We keep losing 4U server and workstation builders because we have nothing for the 160 W LGA2011 processors. I'd like a tower cooler with its own fan for them, about 50,000 a year. It has to keep the processor's lid under 85 °C with 35 °C air coming in, round the clock, and blow front to rear like the rest of the chassis. The fan will wear out first, so a technician must be able to change it with a screwdriver, without disturbing the cooler on the processor. It plugs into the board's four-pin 12 V fan header.

We only need to fit the square socket frame: four M4 threaded posts on 80 x 80 mm, ending 3.9 mm below the top of the lid, which is 38 mm square. The clamping force must land between 220 and 350 N in total, whoever holds the screwdriver. The chassis leaves 160 mm above the processor's lid, 105 mm between the memory banks and 115 mm front to rear. Keep it under 800 g, because it hangs on the board. People lean on these things: 100 N rearward at the top mustn't bend anything for good, nor 30 N from a finger on the fan's front. A 12 mm finger must not reach the blades from there.

It should cost us no more than $17 to build. We're a sheet-metal heatsink shop with a few moulding presses. We don't make motors, and the assembly bench can spare about ten minutes of hand work per cooler.

The designer's answer:

**What 160 W asks for**

The lid may run 50 K above the inlet air. Carrying 160 W at a 10 K air rise takes 160 / (1.13 × 1007 × 10) = 0.014 m³/s, or 14 l/s. A 35 x 35 mm grease patch, 0.1 mm thick at 5 W/mK, costs 160 × 0.0001 / (5 × 0.00123) = 2.6 K. About 37 K remains for metal, pipes and fins.

The mechanical cases are the clamp load, a 100 N push at the tower's top, and a finger on the fan guard.

**Getting the heat up the tower and air through it**

| Choice | Taken | Alternative and why it loses |
|---|---|---|
| Heat transport | Five 6 mm heat pipes, bent to a U | Plain aluminium fins 130 mm tall and 1 mm thick are only about 40 % effective at 40 W/m²K. At 3 mm pitch, 100 mm wide and 68 mm deep, they weigh nearly 800 g before any base |
| Fan | One 92 x 25 mm | A 120 mm fan exceeds the 105 mm width. A second 25 mm fan makes the cooler about 127 mm deep, against 115 |
| Fin metal | Aluminium | The same 74 cm³ of fin sheet weighs 200 g in aluminium and 660 g in copper, and copper costs more |
| Clamp | Sprung shoulder screws | Plain screws make the force depend on the installer's torque |
| Fan fixing | Carrier with one screw | Four screws mean more work, and the fan must come off at every installation |

Each pipe carries 160 / 5 = 32 W. At 8.5 mm pitch the outer pipes' axes lie 17 mm from the centre, still over the 38 mm lid; with a sixth pipe the outer axes would lie at 21 mm, beyond its edge.

The legs belong near the middle of each half fin, 22.5 mm from the centre. A plain 13 mm bend to that position would start above the lid. The pipes therefore bow out to 32.5 mm and return. Their bends start at 19.5 mm, so the straight part spans the lid.

The stack has 46 fins of 0.3 mm at 2 mm pitch. It is 92 mm high, like the fan, and offers about 0.49 m² of surface.

**A clamp that ignores torque**

Each screw has a 5 mm shoulder that stops on its post after 2.2 mm of travel. The spring, of 1.2 mm wire, 8 mm outside and with three active coils, has a rate of 81,500 × 1.2⁴ / (8 × 6.8³ × 3) = 22.4 N/mm. Compressed 3.1 mm, it gives 69 N, or 278 N for four. The set changes by about 90 N per millimetre of height error, so the force window tolerates roughly 0.6 mm either way with nominal springs; the usual ±10 % on their load leaves 0.3 mm.

The springs press on four arms of a 2 mm steel bracket under the base. When 100 N tips the tower about the lid's rear edge, each front arm sees about (100 × 138 + 2 × 63 × 21) / (2 × 59) = 139 N. At the section through the bracket's screw hole that is 139 × 20.7 / (6.2 × 2² / 6) = 700 MPa. Soft steel would yield, so the bracket is hardened C45. Its drawing must ask for about 40 HRC, which yields near 1000 MPa; standard tempering gives only 490.

**Keeping a push out of the soft pipes**

A sheet brace stands on the base block and carries the fins on two ledges. Under the rearward push, neglecting the pipes, a strut sees 27 MPa from axial load and 71 MPa from bending at its 4.5 mm neck. That is about 100 MPa, roughly half of what 5052-H32 withstands.

**A fan that lifts off**

The front mounting screws lie below the fan, so fan and shroud form one unit. The shroud rests on a plate on top of the fins and is centred by the pipe tips. Two hooks on the brace catch the fan's foot against rubber bumpers. One captive M3 screw in the top holds it down.

The blade tips clear the throat by 0.8 mm at its narrowest. Seven blades pass four struts, so they never pass them in step. The guard's rings leave 5.7 mm between wires.

**Pieces, materials and tooling at 50,000 a year**

| Piece | Material and process | What it asks of the shape |
|---|---|---|
| Contact plate | Copper; sawn, milled, nickel plated | Straight grooves for a ball cutter |
| Base block | 6063-T6; sawn extrusion, milled, drilled, tapped, nickel plated | One section along the pipes |
| Fin stack | 1050-H14; stamped and zipped in one die, nickel plated | Identical fins, flanges on straight edges |
| Brace, top plate | 5052-H32, 1 mm; stamped, nickel plated | Bends that run out at free edges; a shallow embossed well |
| Shroud | 5052-H32, 1 mm; stamped, anodised | Reliefs beside the ears |
| Bracket | C45, 2 mm; stamped, hardened, nickel plated | Flat, with rounded corners |
| Springs | Spring steel; coiled, nickel plated | Clear of solid at full travel |
| Fan frame, impeller | PBT-GF30 V0; moulded | Draft; blades that do not overlap axially |
| Guard | C10C wire, 1.6 mm; rolled or bent, welded, chromed | Every ring crosses the wires in one plane |

We buy the heat pipes, the ball-bearing motor, screws, washers, clips, clinch nut, rivets, bumpers, cable tie, lead parts and grease. Moulding the frame and impeller uses our own presses.

**One pass through the oven**

Soldering every joint between plate, pipes and fins together saves bench time. Water in the sealed pipes reaches about 6 bar at 160 °C, but over 30 bar at 240 °C. We therefore use tin-bismuth solder, at 160 °C at most, and order pipes fit for it. Nickel lets the aluminium take solder. Teardrop collars leave a channel along each leg for the paste needle.

**Order of assembly**

1. Paste the plate's grooves, lay in the pipes and slide the base block over them.
2. Lower the brace down the legs and screw it to the block; add the fins, paste and top plate with its nut.
3. Reflow in a jig with the paste channels uppermost, then check the contact face.
4. Screw on the bracket; fit washers, springs, shoulder screws and clips.
5. Press the impeller on the motor, balance it, bond the motor into the frame and tie the lead.
6. Weld and chrome the guard; rivet guard and shroud to the fan.
7. Fit the bumpers and top screw, place the fan unit, test, grease and pack.

**Check against the brief**

| Target | Verdict |
|---|---|
| Lid under 85 °C at 160 W, 35 °C inlet | To be tested; the air and grease figures leave 37 K for the rest if the fan moves 14 l/s through the fins |
| Round-the-clock running | To be tested; ball bearings chosen for it |
| Front-to-rear air | Met |
| Fan change with a screwdriver | Met, with fan and shroud changed as one unit: unplug, undo one screw, lift off; the cooler stays clamped |
| Four-pin 12 V header | Met: keyed four-pin plug, about 4 W |
| M4 posts on 80 x 80 mm | Met; confirm the 3.9 mm drop on the socket drawing, since it sets the spring load |
| 220 to 350 N | Met at nominal sizes: 278 N; not shown over tolerances until the heights are summed against 0.3 mm |
| 160 mm above lid, 105 wide, 115 deep | Met: 142.8, 93.5 and 104.7 mm, the last from the guard to the rear bracket arms |
| Under 800 g | Met: about 700 g |
| 100 N rearward at the top | To be tested; bracket and struts calculate below yield, the bracket only at 40 HRC; rocking on the lid stays open |
| 30 N on the guard | To be tested; the wire works near its limit: a leg alone sees 7.5 × 58 / 2 / 0.4 = 540 MPa, more if its eye tilts. Work it out with the rings before release, and thicken the wire if it yields |
| 12 mm finger | Met: openings are about 6 mm at most |
| $17 build cost | Not costed, and to be priced before release; served by aluminium fins, copper only in the plate and pipes, the extruded block and our own mouldings |
| Ten minutes of hand work | To be timed; served by the single reflow |

The sprung clamp has a price. Above about 278 × 19 / 138 = 38 N at the top, the plate rocks on the lid until the screws' steps land on their washers. After a hard push the grease should be renewed. Springs at 350 N would only raise the 38 N to 48 N, and at 100 N the lid's edge bears 2 × 139 + 2 × 63 = 404 N. We must ask the buyer whether that is allowed; if not, the tower needs a stay to the chassis. The fan must come off to reach the front mounting screws, and a narrow socket frame would need another bracket.

design.py (build123d, millimetres) builds the pieces and their assembly, and ends with product, the parts list, where each made piece names the folder of its shop programs. Part 1 of 2:

FILE: design.py
"""4U active tower heat sink: five heat pipes, a zipper fin stack and a 92 mm fan."""
from math import cos, hypot, radians, sin, sqrt, tan

from build123d import *


M2_5, M3, M4 = 2.5, 3, 4

# Mounting: LGA2011 square pattern only, M4 on 80 x 80
POST_PITCH = 80
POST_DROP = 3.9  # from the lid's top down to the socket's posts
LID, LID_T, GREASE, GREASE_T = 38, 2.5, 35, 0.1  # the processor's lid, and the grease as pressed out
BRACKET_Z, BRACKET_T, BRACKET_W, BRACKET_L = 5.3, 2, 52, 66
ARM_W, ARM_ROOT, ARM_ROOT_R, ARM_HOLE = 10, (25, 28), 12, 5.4
WINDOW_PLAY, WINDOW_R = 0.7, 1  # round the contact plate
SINK_D, SINK_HOLE, BOLT_CHAMFER = 6.3, 4.1, 3.6  # countersinks for ISO 7046 M3
HEAD_D, HEAD_Z, HEAD_H, SHANK_D, TIP_L = 7.8, 18.6, 3.8, 5, 3
UNDERCUT_D, UNDERCUT_L = 3.1, 0.5  # lets the shoulder seat flat on the post
PILOT_D, TRAVEL = 5.4, 3  # the step that centres the spring, and lands on the washer before the coils close
WASHER_D, WASHER_HOLE, WASHER_T = 9, 5.1, 0.5
SPRING_D, SPRING_WIRE, SPRING_COILS, SPRING_FREE = 8, 1.2, 3, 11.9
CLIP_D, CLIP_T, CLIP_GROOVE = 7, 0.6, 3.2  # DIN 6799 3.2

# Base
BLOCK_W, BLOCK_L, BLOCK_H, BLOCK_EDGE_R = 52, 62, 10, 1
BAR_W, WAIST_W, WAIST_R = 5.5, 41, 2.5
BOLT_X, BOLT_Y = 23, 28.25  # M3, through the end bars
TAB_SCREW_X, TAB_SCREW_DROP, TAB_HOLE_DEPTH = 13, 4.4, 6.2  # M2.5
PLATE_W, PLATE_L, PLATE_T = WAIST_W, 45, 6  # contact plate, flush with the waist so that the reflow jig lines both up

# Heat pipes
PIPES, PIPE_HOLE, PIPE_D = 5, 6.2, 6
PIPE_PITCH, LEG_PITCH = 8.5, 10.5  # in the base and in the fins: the pipes fan out to the rear
PIPE_Z, LEG_X, BOW_X, BEND_R, BOW_ANGLE = 10.8, 22.5, 32.5, 13, 40
BLUNT_TOP, NECK_TOP, NECK_D = 147, 147.5, 3.6

# Fins, all alike; the die hooks each into the next at the zipper seams, whose locks are left smooth
FINS, FIN_T, FIN_PITCH, FIN_Z, FIN_W = 46, 0.3, 2, 48.4, 90.6
FIN_FRONT, NOSE_X, NOSE_Y = -26, 43, -22.6  # the cut front corners lead the shroud's cheeks on
SEAMS = [(-22, -19), (-18.6, -15.5), (15.5, 18.8), (19.2, 23), (23.4, 26.3)]
REAR_Y, BULGE_Y, BULGE_ROOT_X, BULGE_X = 31, 42, 37, 22
PASTE_R = 1.4  # the collars are teardrops: their tips form a channel along each leg, for the solder paste's needle
FIN_CENTRE_HOLE = 10  # room for the top plate's well and nut
SEAT_W, SEAT_T, WELL_D, NUT_HOLE = 84, 1, 8.5, 4.2  # top plate, with an M3 clinch nut in its well
NUT_D, NUT_L, NUT_SHANK, NUT_BORE, NUT_BORE_L = 6.3, 7, 0.9, 3.2, 3.2  # the top screw's thread backs out into the counterbore

# Brace
BRACE_T, BRACE_R, BRACE_W, BRACE_L, WALL_H = 1, 1, 38.8, 59, 6
BRACE_WINDOW = (26, 46, 6)
TAB_W, TAB_DROP, TAB_R, TAB_HOLE = 8, 8.4, 2, 3.1
STRUT_ROOT_Y, STRUT_Y, STRUT_W = 24, 22.5, 4.5
RAIL_H, RAIL_END_H = 6, 3  # along the pipes' legs
LEDGE_X, SADDLE_DROP = 31.5, 2.5  # each rail's ledge goes round five legs and is soldered flat under the lowest fin
WING_X, WING_FRONT = 26.5, -39.5  # the ledge runs on under the fan
HOOK_X, HOOK_LAND, HOOK_H, HOOK_RAMP = 34, 4, 9.5, 3.5  # and turns up in front of the fan's rear flange

# Shroud
SHROUD_T, SHROUD_R, SHROUD_W, SHROUD_H, SHROUD_FRONT = 1, 1.5, 93.5, 93, -29.5
CHEEK_REAR_H, CHEEK_KNEE, KNEE_R, CHEEK_FOOT_Y = 7.5, (-12.5, -23.2), 13, -21
EAR_R, EAR_CORNER_R, EAR_HOLE = 1, 2, 4.3
RELIEF, RELIEF_DEPTH, CORNER_NOTCH = 1, 2.5, 3  # beside the ears' bends
EAR_SPANS, EAR_WS = [(-12.5, -2.5), (-SHROUD_H, -81)], (10, 18)
BUMPER_D, BUMPER_H, BUMPER_X, BUMPER_Z = 8, 3, 33, 55.5  # squeezed 0.5 by the fins, they press the fan's foot against the hooks
TIP_HOLE, DIMPLE_D, DIMPLE_H, DIMPLE_HOLE = 6.6, 7.5, 1.5, 3.4
DRAW_DOWN = 0.2  # the top screw springs the dimple so far before it seats in the well
TOP_SCREW_L, NECK_SHANK, NECK_L = 8, 2.3, 5  # it floats further than it is screwed in
RETAINER_D, RETAINER_T = 7, 0.3  # keeps the top screw in the shroud

# Fan: standard 92 x 25, holes 82.5 apart
FAN, FAN_T, FAN_HOLES, FAN_HOLE, FAN_CORNER_R, FAN_Z = 92, 25, 82.5, 4.3, 4.5, 95.5
FLANGE_T, DRAFT = 4, 1
THROAT_R, MOUTH_R, MOUTH_FLAT, BARREL_R, FLARE_R, FLARE_H = 43.8, 46.5, 89, 45.6, 48, 6
POCKET_DEPTH, POCKET_RIM, POCKET_R, BOSS_R, RIB_W = 1.8, 1.5, 48.3, 3.9, 1.4
NOTCH_X, NOTCH_W, NOTCH_H, NOTCH_SLIT = -28.5, 5, 2.8, 1.8
DISH_R, DISH_WALL, SPOKE_W, SPOKE_ANGLE = 18, 1.8, 3.2, 58  # motor seat and struts
TUBE_D, TUBE_BOSS_D, TUBE_BOSS_H, BOARD_Z, TUBE_PLAY = 8, 12, 14, 5, 0.1
LEAD_OFFSET, LEAD_SLOT, TIE_R, TIE_W, TIE_T, TIE_HEAD = 4, 4, 36, 2.5, 1, 4.4  # the lead runs beside a strut, tied to it
LEAD_GAP, FINGER_RS, FINGER_W, FINGER_T = (11, 20), (22, 29), 3, 1.2  # it leaves the dish through a gap, and fingers keep it off the rotor
BLADES, BLADE_R, BLADE_PHASE, BLADE_SWEEP, BLADE_TWIST = 7, 43, 19, 35, 45
BLADE_LEVELS = (21.5, 17.6, 12.7, 6.5)  # from the leading to the trailing edge
BLADE_ROOT_ARC, BLADE_TIP_ARC = 8, 4.5  # thickness, in degrees
HUB_R, HUB_WALL, HUB_EYE_D = 18, 1.6, 20
PITS, PIT_D, PIT_R, PIT_DEPTH, PIT_PHASE, GATE_D = 3, 2.4, 13, 0.3, 60, 1.2  # each holds the stub of a pin gate
CUP_D, CUP_TOP, CUP_FIT, CUP_SEAT_L, CUP_RELIEF = 32, 22, 0.1, 8, 0.3  # the rotor cup is pressed into a seat that centres the hub

# Guard and rivets
WIRE_D, RING_R, RING_PITCH, RING_LIFT, WELD_SET = 1.6, 8, 7.3, 2, 0.03
VEE_R, EYE_R, EYE_IN, EYE_ANGLE, KINK_R, KINK_ANGLE, KINK_RUN = 7, 3, 60, 295, 2.4, 45, 0.3
RIVET_HEAD_D, RIVET_HEAD_H, RIVET_D, BARB_D, BARB_L = 7.5, 1.8, 4, 5.6, 2.6

# Lead: four twisted wires
LEAD_D, LEAD_LAY = 1.6, 21
PLUG_AT, PLUG, PIN_PITCH = (-3, -7, 45), (10.7, 12.8, 4.8), 2.54  # 4-pin fan header plug, tucked under the fins
LEAD_ROUTE = [(-3.8, -33.5, 81.9), (-5.6, -31.3, 79), (-8.3, -30.3, 74.7), (-12, -30.3, 68.8), (-16, -31.5, 63), (-19.8, -31, 56), (-23.7, -30.8, 49.3), (-22.5, -33, 42),
              (-23.5, -36, 34), (-28, -42, 20), (-29, -49, 9), (-21, -54, 4.8), (-5, -56, 5.5), (9.5, -52, 9.5), (14, -43, 13.5), (7, -36.5, 19.5), (-5, -33, 26),
              (-16, -32, 33), (-18, -30.5, 41), (-12.5, -25, 44), (-13.5, -19.5, 37), (-14.5, -19, 29), (-9, -21, 23.5), (6, -23, 22.5),
              (11.5, -22, 29), (4.5, -22, 36), (-2, -20.5, 42.5), (-3, -13.4, 45)]

BLOCK_Z = BRACKET_Z + BRACKET_T
BRACE_Z = BLOCK_Z + BLOCK_H
BRACE_H = FIN_Z - BRACE_Z
STACK_H = FINS * FIN_PITCH
SEAT_Z = FIN_Z + STACK_H
TIP_Z = SEAT_Z + SEAT_T
SHROUD_Z = TIP_Z + SHROUD_T
WELL_H = DIMPLE_H + RETAINER_T + DRAW_DOWN
HOOK_Y = SHROUD_FRONT - FLANGE_T + 0.1  # the flange is drafted
LID_Z = PIPE_Z - PLATE_T - GREASE_T
STROKE = TIP_L - (LID_Z - POST_DROP)  # until the shoulder seats on the post, at 69 N a spring once the arms have given 0.2
LEAD_ANGLE = SPOKE_ANGLE + 180
SPRING_Z = BLOCK_Z + WASHER_T
SPRING_L = HEAD_Z - SPRING_Z
VEE_LIFT = RING_LIFT + WIRE_D - WELD_SET
PIPE_YS = [(k - (PIPES - 1) / 2) * PIPE_PITCH for k in range(PIPES)]
LEG_YS = [PIPE_YS[0] + k * LEG_PITCH for k in range(PIPES)]
LEGS = [(side * LEG_X, y) for side in (1, -1) for y in LEG_YS]
CORNERS = [(1, -1), (1, 1), (-1, 1), (-1, -1)]
FOOT = (Align.CENTER, Align.CENTER, Align.MIN)
TOP = (Align.CENTER, Align.CENTER, Align.MAX)


def polar(r, angle):
    return r * cos(radians(angle)), r * sin(radians(angle))


def rounded(corners):
    """A face from corners (x, y, radius)."""
    face = Face(Wire.make_polygon([c[:2] for c in corners]))
    for x, y, r in corners:
        if r:
            face = face.fillet_2d(r, [face.vertices().sort_by_distance((x, y, 0))[0]])
    return face if face.normal_at().Z > 0 else -face


def both_sides(half):
    """Corners of the side at +x, followed by their mirror image."""
    return half + [(-x, y, r) for x, y, r in reversed(half)]


def angle_section(corner, leg_x, leg_y, t, r):
    """A sheet bent at a right angle: its outer corner, and its legs' signed outer lengths."""
    x, y = corner
    tx, ty = t * leg_x / abs(leg_x), t * leg_y / abs(leg_y)
    return rounded([(x, y, r + t), (x + leg_x, y, 0), (x + leg_x, y + ty, 0), (x + tx, y + ty, r), (x + tx, y + leg_y, 0), (x, y + leg_y, 0)])


def cross_recess(top, size):
    """A cross recess, sunk from the height top."""
    with BuildPart() as recess:
        with BuildSketch(Plane.XY.offset(top)):
            Rectangle(size, size / 4)
            Rectangle(size / 4, size)
        extrude(amount=-size / 2)
        with Locations((0, 0, top)):
            Cone(size / 8, size / 2, size / 2, align=TOP, mode=Mode.INTERSECT)
    return recess.part


def bracket_outline():
    """Corners of the bracket's side at +x: a frame with an arm to each post."""
    root, post = Vector(ARM_ROOT), Vector(POST_PITCH / 2, POST_PITCH / 2)
    along = (post - root).normalized()
    across = Vector(along.Y, -along.X) * ARM_W / 2
    end = post + along * ARM_W / 2
    side = root + across + along * (BRACKET_W / 2 - (root + across).X) / along.X
    rear = root - across + along * (BRACKET_L / 2 - (root - across).Y) / along.Y
    arm = [(p.X, p.Y, r) for p, r in ((side, 3), (end + across, 4.95), (end - across, 4.95), (rear, ARM_ROOT_R))]
    return [(x, -y, r) for x, y, r in reversed(arm)] + arm


def make_bracket():
    """Its four arm holes mate with the LGA2011 square socket frame."""
    with BuildPart() as bracket:
        with BuildSketch():
            add(rounded(both_sides(bracket_outline())))
            RectangleRounded(PLATE_W + 2 * WINDOW_PLAY, PLATE_L + 2 * WINDOW_PLAY, WINDOW_R, mode=Mode.SUBTRACT)
            with GridLocations(POST_PITCH, POST_PITCH, 2, 2):
                Circle(ARM_HOLE / 2, mode=Mode.SUBTRACT)
        extrude(amount=BRACKET_T)
        with Locations(Plane.XY.reverse()), GridLocations(2 * BOLT_X, 2 * BOLT_Y, 2, 2):
            CounterSinkHole(SINK_HOLE / 2, SINK_D / 2, counter_sink_angle=90)
    return bracket.part


def make_contact_plate():
    with BuildPart() as plate:
        Box(PLATE_W, PLATE_L, PLATE_T, align=TOP)
        with BuildSketch(Plane.YZ), GridLocations(PIPE_PITCH, 0, PIPES, 1):
            Circle(PIPE_HOLE / 2)
        extrude(amount=PLATE_W / 2, both=True, mode=Mode.SUBTRACT)
    return plate.part


def block_section():
    """The extruded section: two end bars, and a grooved bridge over the pipes."""
    end, bar, split = BLOCK_L / 2, BLOCK_L / 2 - BAR_W, PIPE_Z - BLOCK_Z
    with BuildSketch() as section:
        add(rounded(both_sides([(bar, split, 0.4), (bar, 0, 0.4), (end, 0, 0.4), (end, BLOCK_H, BLOCK_EDGE_R)])))
        with Locations([(y, split) for y in PIPE_YS]):
            Circle(PIPE_HOLE / 2, mode=Mode.SUBTRACT)
    return section.face()


def make_base_block():
    with BuildPart() as block:
        extrude(Plane.YZ * block_section(), amount=BLOCK_W / 2, both=True)
        with BuildSketch(), GridLocations(WAIST_W + BLOCK_W, 0, 2, 1):
            RectangleRounded(BLOCK_W, BLOCK_L - 2 * BAR_W, WAIST_R)
        extrude(amount=BLOCK_H, mode=Mode.SUBTRACT)
        with Locations(Plane.XY.reverse()), GridLocations(2 * BOLT_X, 2 * BOLT_Y, 2, 2):
            CounterSinkHole(M3 / 2, BOLT_CHAMFER / 2, counter_sink_angle=90)
        with Locations(Plane.XZ.offset(BLOCK_L / 2)), Locations([(x * TAB_SCREW_X, BLOCK_H - TAB_SCREW_DROP) for x in (1, -1)]):
            Hole(M2_5 / 2, TAB_HOLE_DEPTH)
    return block.part


def pipe_path(k):
    """Half a pipe's middle line, from the base to the top plate's upper face."""
    lean = LEG_YS[k] - PIPE_YS[k]
    elbow = BOW_X - BEND_R + BEND_R * tan(radians(90 + BOW_ANGLE) / 2)
    knee = (elbow - LEG_X) / tan(radians(BOW_ANGLE))
    with BuildLine(mode=Mode.PRIVATE) as path:
        FilletPolyline((0, 0, 0), (elbow, 0, 0), (LEG_X, lean, knee), (LEG_X, lean, TIP_Z - PIPE_Z), radius=BEND_R)
    return path.wire()


def pipe_length(k):
    return round(2 * pipe_path(k).length + BLUNT_TOP + NECK_TOP - 2 * TIP_Z)


def make_heat_pipe(k):
    """A bowed U with one blunt and one necked tip; every second pipe lies end for end."""
    r, lean, blunt, neck, path = PIPE_D / 2, LEG_YS[k] - PIPE_YS[k], BLUNT_TOP - TIP_Z, NECK_TOP - TIP_Z, pipe_path(k)
    tips = {(-1) ** k: [(0, 0, 0), (r, 0, 0), (r, blunt, 2.6), (0, blunt, 0)],
            -(-1) ** k: [(0, 0, 0), (r, 0, 0), (NECK_D / 2 + 0.4, neck / 4, 0), (NECK_D / 2, neck, 1.6), (0, neck, 0)]}
    with BuildPart() as pipe:
        with BuildSketch(Plane.YZ):
            Circle(r)
        sweep(path=path)
        mirror(about=Plane.YZ)
        for side, tip in tips.items():
            with BuildSketch(Plane.XZ.offset(-lean)), Locations((side * LEG_X, TIP_Z - PIPE_Z)):
                add(rounded(tip))
            revolve(axis=Axis((side * LEG_X, lean, 0), (0, 0, 1)))
    return pipe.part


def rear_outline(half_width, corner_r):
    """The rear edge's side at +x: a bulge, cut back at the corner for the screwdriver."""
    return [(half_width, REAR_Y, corner_r), (BULGE_ROOT_X, REAR_Y, 8), (BULGE_X, BULGE_Y, 8)]


FIN_OUTLINE = both_sides([(NOSE_X, FIN_FRONT, 1), (FIN_W / 2, NOSE_Y, 1)] + rear_outline(FIN_W / 2, 1.5))
SEAT_OUTLINE = both_sides([(SEAT_W / 2, FIN_FRONT, 2)] + rear_outline(SEAT_W / 2, 2))


def teardrop(grow=0):
    """Corners of a collar, which hugs two thirds of its leg and points to the rear."""
    r = PIPE_HOLE / 2 + grow
    return [(*polar(2 * r, 90), PASTE_R + grow), (*polar(2 * r, 210), r - 0.01), (*polar(2 * r, 330), r - 0.01)]


def make_fin_stack():
    with BuildPart() as stack:
        with BuildSketch([Plane.XY.offset(k * FIN_PITCH) for k in range(FINS)]):
            add(rounded(FIN_OUTLINE))
            with Locations(LEGS):
                add(rounded(teardrop()), mode=Mode.SUBTRACT)
            Circle(FIN_CENTRE_HOLE / 2, mode=Mode.SUBTRACT)
        extrude(amount=FIN_T)
        with BuildSketch():  # collars and zipper flanges
            with Locations(LEGS):
                add(rounded(teardrop(FIN_T)))
                add(rounded(teardrop()), mode=Mode.SUBTRACT)
            for y0, y1 in SEAMS:
                with Locations((0, (y0 + y1) / 2)), GridLocations(FIN_W - FIN_T, 0, 2, 1):
                    Rectangle(FIN_T, y1 - y0)
        extrude(amount=STACK_H)
    return stack.part


def make_top_plate():
    """The shroud lies flat on it"""
    with BuildPart() as plate:
        with BuildSketch():
            add(rounded(SEAT_OUTLINE))
            with Locations(LEGS):
                Circle(PIPE_HOLE / 2, mode=Mode.SUBTRACT)
        extrude(amount=SEAT_T)
        Cone(WELL_D / 2, WELL_D / 2 + WELL_H, WELL_H, align=TOP)
        with Locations((0, 0, SEAT_T)):
            Cone(WELL_D / 2, WELL_D / 2 + WELL_H, WELL_H, align=TOP, mode=Mode.SUBTRACT)
        Hole(NUT_HOLE / 2)
    return plate.part


def make_clinch_nut():
    with BuildPart() as nut:
        Cylinder(NUT_D / 2, NUT_L - NUT_SHANK, align=TOP)
        Cylinder(NUT_HOLE / 2, NUT_SHANK, align=FOOT)
        with Locations((0, 0, NUT_SHANK)):
            CounterBoreHole(M3 / 2, NUT_BORE / 2, NUT_BORE_L)
            Cone(NUT_BORE / 2, NUT_BORE / 2 + 0.3, 0.3, align=TOP, mode=Mode.SUBTRACT)
    return nut.part


def wall_edge(way, rail_end):
    """Corners (y, z) up one end of a side wall: a strut that flares into the top rail."""
    return [(way * BRACE_L / 2, BRACE_T + BRACE_R + 1, 1), (way * (STRUT_Y + STRUT_W / 2), BRACE_H - RAIL_H, 3), (rail_end, BRACE_H - RAIL_END_H, 1)]


WALL_FRONT, WALL_REAR = wall_edge(-1, FIN_FRONT), wall_edge(1, BRACE_L / 2)
WALL_WINDOW = both_sides([(STRUT_ROOT_Y, WALL_H, 1), (STRUT_Y - STRUT_W / 2, BRACE_H - RAIL_H, 1)])
# Corners (x, y) of a ledge's free edge, before and behind its hook, and (y, z) of the hook over the ledge's top
LEDGE_FRONT, LEDGE_REAR = [(WING_X, FIN_FRONT, 1), (WING_X, WING_FRONT, 1)], [(LEDGE_X, HOOK_Y, 0.4), (LEDGE_X, BRACE_L / 2, 2)]
HOOK = [(WING_FRONT, HOOK_H, 1), (HOOK_Y - HOOK_RAMP, HOOK_H, 1), (HOOK_Y, HOOK_LAND, 3)]


def make_brace():
    side, t, r, front, top = BRACE_W / 2, BRACE_T, BRACE_R, -BLOCK_L / 2 - BRACE_T, BRACE_H
    rail_bend, hook_bend = side + r, HOOK_X - r - t
    with BuildPart(mode=Mode.PRIVATE) as hook:
        with BuildSketch(Plane.XZ):
            add(angle_section((HOOK_X, -t), -r - t - 1, HOOK_H + t, t, r))
        extrude(amount=-WING_FRONT)
        with BuildSketch(Plane.YZ):
            add(rounded([(WING_FRONT, -t, 0), *HOOK, (HOOK_Y, -t, 0)]))
        extrude(amount=HOOK_X, mode=Mode.INTERSECT)
    with BuildPart() as brace:
        with BuildSketch(Plane.XZ):  # floor, wall and the bend into the ledge
            add(rounded([(0, 0, 0), (side, 0, r + t), (side, top - t, r), (LEDGE_X, top - t, 0), (LEDGE_X, top, 0), (side - t, top, r + t), (side - t, t, r), (0, t, 0)]))
        extrude(amount=BRACE_L / 2, both=True)
        with BuildSketch(Plane.YZ):
            add(rounded([(-BRACE_L / 2, 0, 0), *WALL_FRONT, (FIN_FRONT, top, 0), (BRACE_L / 2, top, 0), *reversed(WALL_REAR), (BRACE_L / 2, 0, 0)]))
            add(rounded(WALL_WINDOW), mode=Mode.SUBTRACT)
        extrude(amount=rail_bend, mode=Mode.INTERSECT)
        with BuildSketch(Plane.XY.offset(top)):  # ledge and wing
            add(rounded([(rail_bend, FIN_FRONT, 0), *LEDGE_FRONT, (hook_bend, WING_FRONT, 0), (hook_bend, HOOK_Y, 0), *LEDGE_REAR, (rail_bend, BRACE_L / 2, 0)]))
        extrude(amount=-t)
        add(Pos(0, 0, top) * hook.part)
        with BuildSketch(Plane.YZ), Locations([(y, top) for y in LEG_YS]):  # saddles, cut right through the bend
            RectangleRounded(PIPE_HOLE, 2 * SADDLE_DROP, 0.4)
        extrude(amount=LEG_X, mode=Mode.SUBTRACT)
        with Locations([(LEG_X, y, top) for y in LEG_YS]):
            Hole(PIPE_HOLE / 2, t)
        with BuildSketch(Plane.YZ.offset(TAB_SCREW_X)):  # tab
            add(angle_section((front, t), -BRACE_L / 2 - front, -TAB_DROP - t, t, r))
        extrude(amount=TAB_W / 2, both=True)
        fillet(brace.edges().filter_by(Axis.Y).group_by(Axis.Z)[0], TAB_R)
        with Locations(Pos(TAB_SCREW_X, front, -TAB_SCREW_DROP) * Rot(90, 0, 0)):
            Hole(TAB_HOLE / 2, t)
        mirror(about=Plane.YZ)
        with BuildSketch():
            RectangleRounded(*BRACE_WINDOW)
        extrude(amount=t, mode=Mode.SUBTRACT)
    return brace.part


def cheek_outline():
    """Corners (y, z) of a cheek's free edge, from the rear to its foot."""
    return [(REAR_Y, -CHEEK_REAR_H, 1), (*CHEEK_KNEE, KNEE_R), (CHEEK_FOOT_Y, -SHROUD_H, 2)]

def make_shroud():
    """Its four ears are the seat of a 92 mm fan."""
    side, t, r = SHROUD_W / 2, SHROUD_T, SHROUD_R
    with BuildPart() as shroud:
        with BuildSketch(Plane.XZ.offset(-SHROUD_FRONT)):
            add(angle_section((side, 0), -side, -SHROUD_H, t, r))
        extrude(amount=SHROUD_FRONT - BULGE_Y)
        with BuildSketch():
            add(rounded([(0, SHROUD_FRONT, 0), (side, SHROUD_FRONT, 0)] + rear_outline(side, 0) + [(0, BULGE_Y, 0)]))
        extrude(amount=-SHROUD_H, mode=Mode.INTERSECT)
        with BuildSketch(Plane.YZ):
            add(rounded([(SHROUD_FRONT, 0, 0), (BULGE_Y, 0, 0), (BULGE_Y, -t, 0), (REAR_Y, -t, 0)] + cheek_outline() + [(SHROUD_FRONT, -SHROUD_H, 0)]))
            with Locations([(SHROUD_FRONT, z) for z in (EAR_SPANS[0][0] - RELIEF / 2, EAR_SPANS[1][1] + RELIEF / 2)]):
                SlotOverall(2 * RELIEF_DEPTH, RELIEF, mode=Mode.SUBTRACT)
        extrude(amount=side, mode=Mode.INTERSECT)
        for low, high in [(EAR_SPANS[0][0], 0), EAR_SPANS[1]]:  # room for the ears that carry the fan
            with Locations((side, SHROUD_FRONT, low)):
                Box(2 * CORNER_NOTCH, 2 * (RELIEF_DEPTH - RELIEF / 2), high - low, align=FOOT, mode=Mode.SUBTRACT)
        for (low, high), width in zip(EAR_SPANS, EAR_WS):
            with BuildSketch(Plane.XY.offset(low)):
                add(angle_section((side, SHROUD_FRONT), -width, RELIEF_DEPTH, t, EAR_R))
            extrude(amount=high - low)
            fillet(shroud.edges(Select.LAST).filter_by(Axis.Y).group_by(Axis.X)[0], EAR_CORNER_R)
        with Locations([Pos(FAN_HOLES / 2, SHROUD_FRONT, FAN_Z - SHROUD_Z + k * FAN_HOLES / 2) * Rot(90, 0, 0) for k in (1, -1)]):
            Hole(EAR_HOLE / 2, t)
        mirror(about=Plane.YZ)
        with Locations(LEGS):
            Hole(TIP_HOLE / 2)
        with Locations((0, 0, -t)):
            Cone(DIMPLE_D / 2, DIMPLE_D / 2 + DIMPLE_H, DIMPLE_H, align=TOP)
        Cone(DIMPLE_D / 2, DIMPLE_D / 2 + DIMPLE_H, DIMPLE_H, align=TOP, mode=Mode.SUBTRACT)
        Hole(DIMPLE_HOLE / 2)
    return shroud.part


def make_bumper():
    """A dome, which rides over the fins' edges"""
    radius = (BUMPER_D ** 2 / 4 + BUMPER_H ** 2) / (2 * BUMPER_H)
    with BuildPart() as bumper:
        with Locations((0, 0, BUMPER_H - radius)):
            Sphere(radius)
        split(bisect_by=Plane.XY)
    return bumper.part


def fan_envelope():
    """A flared barrel between two square flanges, which grow thinner toward their rims."""
    far, front = FAN * 0.75, FAN_T - FLANGE_T
    thin = (far - FLARE_R) * tan(radians(DRAFT))
    with BuildPart() as envelope:
        with BuildSketch(Plane.XZ):
            add(rounded([(0, 0, 0), (far, 0, 0), (far, FLANGE_T - thin, 0), (FLARE_R, FLANGE_T, 0.8), (BARREL_R, FLANGE_T + FLARE_H, 0),
                         (BARREL_R, front - FLARE_H / 2, 0), (FLARE_R, front, 0.8), (far, front + thin, 0), (far, FAN_T, 0), (0, FAN_T, 0)]))
        revolve(axis=Axis.Z)
        with BuildSketch():
            RectangleRounded(FAN, FAN, FAN_CORNER_R)
        extrude(amount=FAN_T, mode=Mode.INTERSECT)
    return envelope.part


def make_fan_frame():
    """Its rear face lies on z = 0; the air flows toward -z."""
    slope, front = tan(radians(DRAFT)), FAN_T - FLANGE_T
    with BuildPart(mode=Mode.PRIVATE) as bore:
        with BuildSketch(Plane.XZ):
            Polygon((0, 0), (MOUTH_R, 0), (THROAT_R, FLANGE_T), (THROAT_R + (FAN_T - FLARE_H - FLANGE_T) * slope, FAN_T - FLARE_H),
                    (MOUTH_R, FAN_T), (0, FAN_T), align=None)
        revolve(axis=Axis.Z)
        with BuildSketch(Plane.XY.offset(FLANGE_T), mode=Mode.PRIVATE) as flats:
            Rectangle(MOUTH_FLAT, MOUTH_FLAT)
        add(extrude(flats.sketch, amount=FAN_T, both=True, taper=-DRAFT, mode=Mode.PRIVATE), mode=Mode.INTERSECT)
    with BuildSketch(mode=Mode.PRIVATE) as pockets:
        RectangleRounded(FAN - 2 * POCKET_RIM, FAN - 2 * POCKET_RIM, FAN_CORNER_R - POCKET_RIM)
        Circle(POCKET_R, mode=Mode.SUBTRACT)
        with GridLocations(FAN_HOLES, FAN_HOLES, 2, 2):
            Circle(BOSS_R, mode=Mode.SUBTRACT)
        for angle in (45, -45):
            Rectangle(2 * FAN, RIB_W, rotation=angle, mode=Mode.SUBTRACT)
        fillet(pockets.vertices(), 0.7)
    with BuildPart() as frame:
        add(fan_envelope())
        add(bore.part, mode=Mode.SUBTRACT)
        with BuildSketch(Plane.XY.offset(FLANGE_T)):  # struts
            for angle in (SPOKE_ANGLE, SPOKE_ANGLE + 90):
                Rectangle(2 * MOUTH_R + 2, SPOKE_W, rotation=angle)
        extrude(amount=-FLANGE_T, taper=2 * DRAFT)
        Cylinder(DISH_R - 1, FLANGE_T, align=FOOT, mode=Mode.SUBTRACT)
        with BuildSketch(Plane.XZ):  # motor seat: a dish round the boss for the bearing tube
            add(rounded([(TUBE_D / 2, 0, 0), (DISH_R - 0.2, 0, 0), (DISH_R, FLANGE_T, 0), (DISH_R - DISH_WALL, FLANGE_T, 0), (DISH_R - DISH_WALL - 0.1, DISH_WALL, 0.6),
                         (TUBE_BOSS_D / 2, DISH_WALL, 0.8), (TUBE_BOSS_D / 2 - TUBE_BOSS_H * slope, TUBE_BOSS_H, 0), (TUBE_D / 2, TUBE_BOSS_H, 0)]))
        revolve(axis=Axis.Z)
        for level in (0, FAN_T - POCKET_DEPTH):
            extrude(Plane.XY.offset(level) * pockets.sketch, amount=POCKET_DEPTH, dir=(0, 0, 1), mode=Mode.SUBTRACT)
        with GridLocations(FAN_HOLES, FAN_HOLES, 2, 2):
            Hole(FAN_HOLE / 2)
        with BuildSketch(Plane.XY.offset(front)), Locations((NOTCH_X, -FAN / 2)):  # cable notch
            Rectangle(NOTCH_SLIT, 2 * (POCKET_RIM + 1))
            with Locations((0, POCKET_RIM + NOTCH_H / 2)):
                Rectangle(NOTCH_W, NOTCH_H)
        extrude(amount=FLANGE_T, mode=Mode.SUBTRACT)
        with BuildSketch(), PolarLocations(POCKET_R, 1, LEAD_ANGLE), Locations((0, LEAD_OFFSET)):  # the lead's way out
            Rectangle(12, LEAD_SLOT + 0.4)
        extrude(amount=FLANGE_T - 0.5, taper=3 * DRAFT, mode=Mode.SUBTRACT)
        with PolarLocations(sum(LEAD_GAP) / 2, 1, LEAD_ANGLE), Locations((0, LEAD_OFFSET)):
            Box(LEAD_GAP[1] - LEAD_GAP[0], LEAD_SLOT, FLANGE_T, align=FOOT, mode=Mode.SUBTRACT)
        with BuildSketch(Plane.XY.offset(FLANGE_T).rotated((0, 0, LEAD_ANGLE))), Locations([(r, 0) for r in FINGER_RS]):
            Rectangle(FINGER_W, LEAD_OFFSET + LEAD_SLOT / 2, align=(Align.CENTER, Align.MIN))
        extrude(amount=-FINGER_T)
    return frame.part


def swept_line(turn):
    """Three points of a blade's line from root to tip, turned by a root and a tip angle."""
    inner, outer = HUB_R - 1, BLADE_R + 1
    return [polar(inner + (outer - inner) * f, BLADE_SWEEP * (f - 1) + turn[0] + (turn[1] - turn[0]) * f) for f in (0, 0.5, 1)]


def blade_band(back, ahead):
    """The face between two swept lines."""
    a, b = swept_line(back), swept_line(ahead)
    with BuildSketch(mode=Mode.PRIVATE) as band:
        with BuildLine():
            ThreePointArc(a)
            RadiusArc(a[2], b[2], -hypot(*a[2]))
            ThreePointArc(b)
            RadiusArc(a[0], b[0], -hypot(*a[0]))
        make_face()
    return band.face()


def blade_body(back, ahead):
    """A band that screws down from the leading to the trailing edge, trimmed to the blade's plan."""
    with BuildPart(mode=Mode.PRIVATE) as body:
        step = BLADE_TWIST / (len(BLADE_LEVELS) - 1)
        loft([Pos(0, 0, z) * Rot(0, 0, -k * step) * blade_band(back, ahead) for k, z in enumerate(BLADE_LEVELS)])
        with BuildSketch() as plan:
            add(blade_band((-BLADE_TWIST, -BLADE_TWIST), (0, 0)))
            Circle(BLADE_R, mode=Mode.INTERSECT)
            fillet(plan.vertices().sort_by_distance((0, 0, 0))[-2:], 2)
            Circle(HUB_R - 0.6, mode=Mode.SUBTRACT)
        extrude(amount=FAN_T, dir=(0, 0, 1), mode=Mode.INTERSECT)
    return body.part


def blade_shadow():
    """All that lies behind a blade's middle surface."""
    return blade_body((0, 0), (BLADE_TWIST + 5, BLADE_TWIST + 5))


def make_impeller():
    back, face, bore = BLADE_LEVELS[-1], CUP_TOP + HUB_WALL, (CUP_D - CUP_FIT) / 2
    lean = (face - back) * tan(radians(DRAFT))
    with BuildPart(mode=Mode.PRIVATE) as relief:  # behind each blade the hub is drafted the other way
        add(blade_shadow())
        with Locations((0, 0, back)):
            Cone(HUB_R - lean, HUB_R, face - back, align=FOOT, mode=Mode.SUBTRACT)
    blade = blade_body((-BLADE_ROOT_ARC / 2, -BLADE_TIP_ARC / 2), (BLADE_ROOT_ARC / 2, BLADE_TIP_ARC / 2))
    with BuildPart() as impeller:
        with BuildSketch(Plane.XZ):
            add(rounded([(bore + CUP_RELIEF + lean / 2, back, 0), (HUB_R + lean, back, 0), (HUB_R, face, 2), (HUB_EYE_D / 2, face, 0), (HUB_EYE_D / 2, CUP_TOP, 0),
                         (bore, CUP_TOP, 0.6), (bore, CUP_TOP - CUP_SEAT_L, 0), (bore + CUP_RELIEF, CUP_TOP - CUP_SEAT_L - 1, 0)]))
        revolve(axis=Axis.Z)
        with PolarLocations(0, BLADES, BLADE_PHASE):
            add(relief.part, mode=Mode.SUBTRACT)
            add(blade)
        with Locations((0, 0, face)), PolarLocations(PIT_R, PITS, PIT_PHASE):
            Hole(PIT_D / 2, PIT_DEPTH)
            Cylinder(GATE_D / 2, PIT_DEPTH, align=TOP)
    return impeller.part


def make_motor_stator():
    """Bearing tube, driver board and wound core"""
    with BuildPart() as stator:
        with Locations((0, 0, BOARD_Z)):
            Cylinder(CUP_D / 2 - 0.5, 1, align=FOOT)
            Cylinder(CUP_D / 2 - 3.3, CUP_TOP - BOARD_Z - 1.1, align=FOOT)
        Cylinder(TUBE_BOSS_D / 2 + 0.2, TUBE_BOSS_H, align=FOOT, mode=Mode.SUBTRACT)
        Cylinder((TUBE_D - TUBE_PLAY) / 2, TUBE_BOSS_H, align=FOOT)
        Hole(1.53)
    return stator.part


def make_motor_rotor():
    """Steel cup with its magnet and shaft."""
    back, top = BLADE_LEVELS[-1] + 0.5, CUP_TOP + 1
    with BuildPart() as rotor:
        with BuildSketch(Plane.XZ):
            add(rounded([(0, 1, 0), (1.5, 1, 0), (1.5, CUP_TOP - 1, 0), (CUP_D / 2 - 3, CUP_TOP - 1, 0), (CUP_D / 2 - 3, back, 0), (CUP_D / 2, back, 0),
                         (CUP_D / 2, CUP_TOP, 1), (HUB_EYE_D / 2 - 0.1, CUP_TOP, 0), (HUB_EYE_D / 2 - 0.1, top, 0.5), (5.5, top, 0), (5, top - 0.4, 0),
                         (1.5, top - 0.4, 0), (1.5, top + 0.2, 0.4), (0, top + 0.2, 0)]))
        revolve(axis=Axis.Z)
    return rotor.part


def make_guard_ring(k):
    with BuildPart() as ring:
        Torus(RING_R + k * RING_PITCH, WIRE_D / 2)
    return ring.part


def vee_moves():
    """The wire from the start of its middle bend to the end of an eye: (feed, turn, bend, radius)."""
    rise = (VEE_LIFT - 2 * KINK_R * (1 - cos(radians(KINK_ANGLE)))) / sin(radians(KINK_ANGLE))
    kink = 2 * KINK_R * sin(radians(KINK_ANGLE)) + rise * cos(radians(KINK_ANGLE))
    leg = FAN_HOLES / sqrt(2) - VEE_R - kink - KINK_RUN - 2 * EYE_R * sin(radians(EYE_IN))
    return [(0, 0, 45, VEE_R), (leg, -90, KINK_ANGLE, KINK_R), (rise, 180, KINK_ANGLE, KINK_R), (KINK_RUN, -90, EYE_IN, EYE_R), (0, 180, EYE_ANGLE, EYE_R)]


def vee_path():
    """Edges of half the wire, and the heading and bending side at its end."""
    at, heading, toward, edges = Vector(0, VEE_R * (sqrt(2) - 1), VEE_LIFT), Vector(1, 0, 0), Vector(0, 1, 0), []
    for feed, turn, bend, r in vee_moves():
        if feed:
            edges.append(Edge.make_line(at, at := at + heading * feed))
        toward = toward.rotate(Axis((0, 0, 0), heading), turn)
        centre, spin = at + toward * r, Axis((0, 0, 0), heading.cross(toward))
        edges.append(Edge.make_three_point_arc(*(centre - toward.rotate(spin, a) * r for a in (0, bend / 2, bend))))
        at, heading, toward = edges[-1] @ 1, heading.rotate(spin, bend), toward.rotate(spin, bend)
    return edges, heading, toward


def make_guard_wire():
    path = Wire(vee_path()[0])
    with BuildPart() as wire:
        with BuildSketch(Plane(path @ 0, z_dir=path % 0)):
            Circle(WIRE_D / 2)
        sweep(path=path)
        mirror(about=Plane.YZ)
    return wire.part


def make_push_rivet(grip):
    """As set: its pin has spread the four legs."""
    with BuildPart() as rivet:
        with BuildSketch(Plane.XZ):
            add(rounded([(0, RIVET_HEAD_H, 0), (RIVET_HEAD_D / 2, RIVET_HEAD_H, 0.8), (RIVET_HEAD_D / 2, 0, 0), (RIVET_D / 2, 0, 0), (RIVET_D / 2, -grip, 0),
                         (BARB_D / 2, -grip, 0), (BARB_D / 2, -grip - 1, 0), (RIVET_D / 2, -grip - BARB_L, 0), (0, -grip - BARB_L, 0)]))
        revolve(axis=Axis.Z)
        with BuildSketch(Plane.XY.offset(-2)):
            for angle in (45, -45):
                Rectangle(RIVET_HEAD_D, 1.2, rotation=angle)
        extrude(amount=-grip - BARB_L, mode=Mode.SUBTRACT)
        Cylinder(1.1, grip + BARB_L + 0.6, align=TOP)
    return rivet.part


def make_shoulder_screw():
    """Its tip is at z = 0, and fits an M4 post of the LGA2011 socket frame."""
    groove, top = BRACKET_Z - CLIP_T - 0.05, HEAD_Z + HEAD_H
    with BuildPart() as screw:
        with BuildSketch(Plane.XZ):
            add(rounded([(0, 0, 0), (M4 / 2 - 0.4, 0, 0), (M4 / 2, 0.4, 0), (M4 / 2, TIP_L - UNDERCUT_L, 0), (UNDERCUT_D / 2, TIP_L - UNDERCUT_L, 0),
                         (UNDERCUT_D / 2, TIP_L, 0.2), (SHANK_D / 2, TIP_L, 0), (SHANK_D / 2, groove, 0), (CLIP_GROOVE / 2, groove, 0),
                         (CLIP_GROOVE / 2, BRACKET_Z, 0), (SHANK_D / 2, BRACKET_Z, 0), (SHANK_D / 2, SPRING_Z + TRAVEL, 0),
                         (PILOT_D / 2, SPRING_Z + TRAVEL, 0), (PILOT_D / 2, HEAD_Z, 0), (HEAD_D / 2, HEAD_Z, 0.2),
                         (HEAD_D / 2, top, 0.3), (3, top, 0), (2.6, top - 0.6, 0), (0, top - 0.6, 0)]))
        revolve(axis=Axis.Z)
        add(cross_recess(top - 0.6, 4.8), mode=Mode.SUBTRACT)
    return screw.part


def make_wafer_screw(d, length, head_d, head_h):
    with BuildPart() as screw:
        Cylinder(head_d / 2, head_h, align=FOOT)
        fillet(screw.edges().sort_by(Axis.Z)[-1], head_h * 0.7)
        Cylinder(d / 2, length, align=TOP)
        add(cross_recess(head_h, d * 1.1), mode=Mode.SUBTRACT)
    return screw.part


def make_top_screw():
    """Captive: its long neck slides in the shroud and the retainer. The recess ends within the head."""
    with BuildPart() as screw:
        add(make_wafer_screw(M3, TOP_SCREW_L, 6, DIMPLE_H + 0.2))
        chamfer(screw.edges().sort_by(Axis.Z)[0], 0.4)
        with Locations((0, 0, -NECK_L)):
            add(make_tube(M3, NECK_SHANK, NECK_L), mode=Mode.SUBTRACT)
    return screw.part


def make_bracket_screw():
    with BuildPart() as screw:
        Cone(M3 / 2, SINK_D / 2, (SINK_D - M3) / 2, align=TOP)
        Cylinder(5.5 / 2, 8, align=TOP, mode=Mode.INTERSECT)
        Cylinder(M3 / 2, 8, align=TOP)
        add(cross_recess(0, 3), mode=Mode.SUBTRACT)
    return screw.part


def make_tube(outer, inner, length):
    with BuildPart() as tube:
        Cylinder(outer / 2, length, align=FOOT)
        Hole(inner / 2)
    return tube.part


def make_clip():
    with BuildPart() as clip:
        add(make_tube(CLIP_D, CLIP_GROOVE, CLIP_T))
        with Locations((CLIP_D / 2, 0)):
            Box(CLIP_D, 2.7, 2 * CLIP_T, mode=Mode.SUBTRACT)
    return clip.part


def make_cable_tie():
    """Drawn tight round a strut and the lead beside it"""
    near, far = -SPOKE_W / 2, SPOKE_W / 2 + LEAD_SLOT
    with BuildPart() as tie:
        with BuildSketch(Plane.YZ):
            for grow, mode in ((TIE_T, Mode.ADD), (0, Mode.SUBTRACT)):
                add(rounded([(near - grow, -grow, grow), (far + grow, -grow, 1.9 + grow), (far + grow, FLANGE_T + grow, 1.9 + grow),
                             (near - grow, FLANGE_T + grow, grow)]), mode=mode)
        extrude(amount=TIE_W / 2, both=True)
        with Locations((0, near - TIE_HEAD / 2, -TIE_T)):
            Box(TIE_HEAD, TIE_HEAD, TIE_HEAD, align=FOOT)
    return tie.part


def make_plug():
    """Mates with the fan header Molex 47053-1000: pin 1 is at +x, and the ribs straddle the tab beside pins 1 to 3"""
    width, length, height = PLUG
    with BuildPart() as plug:
        Box(*PLUG)
        with Locations([(x, 0, height / 2) for x in (width / 2 - 0.5, -2.1)]):  # key ribs
            Box(1, length, 1, align=FOOT)
        with Locations(Plane.XZ.offset(-length / 2)), GridLocations(PIN_PITCH, 0, 4, 1):
            Box(1.2, 1.2, length, mode=Mode.SUBTRACT)
    return plug.part


def make_slab(side, thickness):
    """The lid of an LGA2011 processor, or the grease on it, with its top at z = 0"""
    with BuildPart() as slab:
        Box(side, side, thickness, align=TOP)
    return slab.part


def lead_wire(k):
    """Points and directions of one of the four wires, twisted about the route."""
    route = Edge.make_spline(LEAD_ROUTE)
    count, side, points = round(6 * route.length / LEAD_LAY), Vector(0, 1, 0), []
    for i in range(count + 1):
        way = route % (i / count)
        side = (side - way * side.dot(way)).normalized()
        points.append(route @ (i / count) + side.rotate(Axis((0, 0, 0), way), 60 * i + 90 * k) * LEAD_D / sqrt(2))
    points[-1] = Vector(LEAD_ROUTE[-1]) + Vector((1.5 - k) * PIN_PITCH, 0, 0)
    return [["frame", list(p), list((points[min(i + 1, count)] - points[max(i - 1, 0)]).normalized())] for i, p in enumerate(points)]


if __name__ == "__main__":
    fan = Pos(0, SHROUD_FRONT, FAN_Z) * Rot(90, 0, 0)
    eyes = fan * Pos(0, 0, FAN_T + WIRE_D / 2)
    rings = eyes * Pos(0, 0, RING_LIFT)
    posts = [(x * POST_PITCH / 2, y * POST_PITCH / 2) for x, y in CORNERS]
    holes = [(x * FAN_HOLES / 2, y * FAN_HOLES / 2) for x, y in CORNERS]
    wire, clip, bumper = make_guard_wire(), make_clip(), make_bumper()
    shoulder_screw, bracket_screw, brace_screw = make_shoulder_screw(), make_bracket_screw(), make_wafer_screw(M2_5, 5, 4.6, 0.7)
    washer, spring = make_tube(WASHER_D, WASHER_HOLE, WASHER_T), make_tube(SPRING_D, SPRING_D - 2 * SPRING_WIRE, SPRING_L)
    guard_rivet, shroud_rivet = make_push_rivet(WIRE_D + FLANGE_T - 0.1), make_push_rivet(SHROUD_T + FLANGE_T - 0.1)

    assembly = Compound(children=[
        Pos(0, 0, PIPE_Z) * make_contact_plate(),  # Contact plate-1
        Pos(0, PIPE_YS[0], PIPE_Z) * make_heat_pipe(0),  # Heat pipe A-1
        Pos(0, PIPE_YS[1], PIPE_Z) * make_heat_pipe(1),  # Heat pipe B-1
        Pos(0, PIPE_YS[2], PIPE_Z) * make_heat_pipe(2),  # Heat pipe C-1
        Pos(0, PIPE_YS[3], PIPE_Z) * make_heat_pipe(3),  # Heat pipe D-1
        Pos(0, PIPE_YS[4], PIPE_Z) * make_heat_pipe(4),  # Heat pipe E-1
        Pos(0, 0, BLOCK_Z) * make_base_block(),  # Base block-1
        Pos(0, 0, BRACE_Z) * make_brace(),  # Brace-1
        *[Pos(x * TAB_SCREW_X, -BLOCK_L / 2 - BRACE_T, BRACE_Z - TAB_SCREW_DROP) * Rot(90, 0, 0) * brace_screw for x in (1, -1)],  # Brace screw
        Pos(0, 0, FIN_Z) * make_fin_stack(),  # Fin stack-1
        Pos(0, 0, SEAT_Z) * make_top_plate(),  # Top plate-1
        Pos(0, 0, SEAT_Z - WELL_H) * make_clinch_nut(),  # Clinch nut-1
        Pos(0, 0, BRACKET_Z) * make_bracket(),  # Bracket-1
        *[Pos(x * BOLT_X, y * BOLT_Y, BRACKET_Z) * Rot(180, 0, 0) * bracket_screw for x, y in CORNERS],  # Bracket screw
        *[Pos(*p, BLOCK_Z) * washer for p in posts],  # Washer
        *[Pos(*p, SPRING_Z) * spring for p in posts],  # Spring
        *[Pos(*p, 0) * shoulder_screw for p in posts],  # Shoulder screw
        *[Pos(*p, BRACKET_Z - CLIP_T) * Rot(0, 0, 180 if p[0] > 0 else 0) * clip for p in posts],  # Clip
        Pos(0, 0, SHROUD_Z) * make_shroud(),  # Shroud-1
        Pos(0, 0, SHROUD_Z - DIMPLE_H) * make_top_screw(),  # Top screw-1
        Pos(0, 0, TIP_Z - DIMPLE_H - RETAINER_T) * make_tube(RETAINER_D, NECK_SHANK + 0.1, RETAINER_T),  # Retainer-1
        *[Pos(x * BUMPER_X, SHROUD_FRONT + SHROUD_T, BUMPER_Z) * Rot(-90, 0, 0) * bumper for x in (1, -1)],  # Bumper
        fan * make_fan_frame(),  # Fan frame-1
        fan * make_motor_stator(),  # Motor stator-1
        fan * make_motor_rotor(),  # Motor rotor-1
        fan * make_impeller(),  # Impeller-1
        fan * Rot(0, 0, LEAD_ANGLE) * Pos(TIE_R, 0) * make_cable_tie(),  # Cable tie-1
        *[fan * Pos(*p, -SHROUD_T) * Rot(180, 0, 0) * shroud_rivet for p in holes],  # Shroud rivet
        rings * make_guard_ring(0),  # Guard ring A-1
        rings * make_guard_ring(1),  # Guard ring B-1
        rings * make_guard_ring(2),  # Guard ring C-1
        rings * make_guard_ring(3),  # Guard ring D-1
        rings * make_guard_ring(4),  # Guard ring E-1
        rings * make_guard_ring(5),  # Guard ring F-1
        *[eyes * Rot(0, 0, angle) * wire for angle in (0, 180)],  # Guard wire
        *[eyes * Pos(*p, WIRE_D / 2) * guard_rivet for p in holes],  # Guard rivet
        Pos(PLUG_AT) * make_plug(),  # Plug-1
        Pos(0, 0, PIPE_Z - PLATE_T) * make_slab(GREASE, GREASE_T),  # Grease-1
        Pos(0, 0, LID_Z) * make_slab(LID, LID_T),  # Processor-1
    ])

    def copies(name, count=4):
        return [f"{name}-{k + 1}" for k in range(count)]

    def made(material, finish, *names):
        return {name: {"folder": name.lower().replace(" ", "_"), "material": material, "finish": finish} for name in names}

    def thread(d, pitch, start, end, male=True):
        return [{"male": male, "d": d, "pitch": pitch, "from": [0, 0, start], "to": [0, 0, end]}]

    UP, DOWN, FRONT, REAR = [0, 0, 1], [0, 0, -1], [0, -1, 0], [0, 1, 0]
    # Flow and pressure are those of the whole fan, with the made frame and impeller
    MOTOR = "fan motor for fan 92 x 25, 12 V 4 W PWM, 3800 rpm 70 CFM 90 Pa, ball bearings"
    pipe_names, ring_names = [f"Heat pipe {letter}" for letter in "ABCDE"], [f"Guard ring {letter}" for letter in "ABCDEF"]
    pipes, guard_rings, guard_wires = [name + "-1" for name in pipe_names], [name + "-1" for name in ring_names], copies("Guard wire", 2)
    product = {
        "name": "4U active tower heat sink",
        "yearly": 50000,
        "part_of": "4U server", "stands": False, "mounted": ["Processor-1"],  # the socket holds the processor, and its posts the four screws
        "pieces": {
            **made("copper", "nickel", "Contact plate"),
            **made("aluminium 6063-T6", "nickel", "Base block"),
            **made("aluminium 5052-H32", "nickel", "Brace", "Top plate"),
            **made("aluminium 1050-H14", "nickel", "Fin stack"),
            **made("steel C45", "nickel", "Bracket"),
            **made("spring steel", "nickel", "Spring"),
            **made("aluminium 5052-H32", "silver anodised aluminium", "Shroud"),
            **made("PBT-GF30 V0", "black plastic", "Fan frame", "Impeller"),
            **made("cold-heading steel C10C", "chrome", "Guard wire", *ring_names),  # hard-drawn low-carbon wire
            **{name: {"bought": f"heat pipe 6 x {pipe_length(k)}, sintered wick, for reflow to 160 C, bent to shape {name[-1]}",
                      "material": "copper", "finish": "nickel", "grams": 25} for k, name in enumerate(pipe_names)},
            "Shoulder screw": {"bought": "captive shoulder screw M4 x 3, shoulder 5", "material": "steel", "finish": "nickel", "hosted": True,
                               "threads": thread(M4, 0.7, 0, TIP_L - UNDERCUT_L)},
            "Washer": {"bought": "shim washer 5 x 9 x 0.5", "material": "steel", "finish": "nickel"},
            "Clip": {"bought": "DIN6799 3.2"},
            "Clinch nut": {"bought": "clinch spacer nut M3 x 7, counterbored 3.2", "material": "steel", "finish": "zinc steel",
                           "threads": thread(M3, 0.5, NUT_SHANK - NUT_BORE_L, NUT_SHANK - NUT_L, male=False)},
            "Bracket screw": {"bought": "countersunk cross screw ISO 7046 M3 x 8, locking patch", "material": "steel", "finish": "nickel", "threads": thread(M3, 0.5, -1.65, -8)},
            "Brace screw": {"bought": "wafer head cross screw M2.5 x 5", "material": "steel", "finish": "nickel", "threads": thread(M2_5, 0.45, 0, -5)},
            "Top screw": {"bought": "captive wafer head cross screw M3 x 8, neck 2.3 x 5, locking patch", "material": "steel", "finish": "nickel",
                          "threads": thread(M3, 0.5, -NECK_L, -TOP_SCREW_L)},
            "Retainer": {"bought": "flat retaining washer for captive screw M3, 7 x 0.3", "material": "spring steel", "finish": "blackened steel", "flexible": True},
            "Bumper": {"bought": "self-adhesive dome bumper 8 x 3", "material": "rubber", "finish": "black rubber"},
            "Motor stator": {"bought": MOTOR, "material": "steel", "finish": "black plastic", "grams": 26},
            "Motor rotor": {"bought": MOTOR, "material": "steel", "finish": "zinc steel", "grams": 22},
            "Shroud rivet": {"bought": "nylon push rivet 4, grip 4.5 to 5.5", "material": "PA6", "finish": "black plastic", "flexible": True},
            "Guard rivet": {"bought": "nylon push rivet 4, grip 5 to 6", "material": "PA6", "finish": "black plastic", "flexible": True},
            "Cable tie": {"bought": "cable tie 2.5 x 100, cut short", "material": "PA6", "finish": "black plastic", "flexible": True},
            "Grease": {"bought": "thermal grease 5 W/mK, patch 35 x 35 x 0.1", "material": "silicone", "finish": "grey plastic", "grams": 0.3},
            "Plug": {"bought": "4-pin PWM plug, 2.54 pitch", "material": "PA6", "finish": "white plastic", "grams": 1},
            "Processor": {"bought": "processor 160 W, lid 38 x 38", "material": "copper", "finish": "nickel", "grams": 30, "prop": True},
        },
        "bodies": {"frame": ["Base block-1"], "rotor": ["Motor rotor-1", "Impeller-1"],
                   **{f"screw {k}": [f"Shoulder screw-{k}", f"Clip-{k}"] for k in range(1, 5)}},
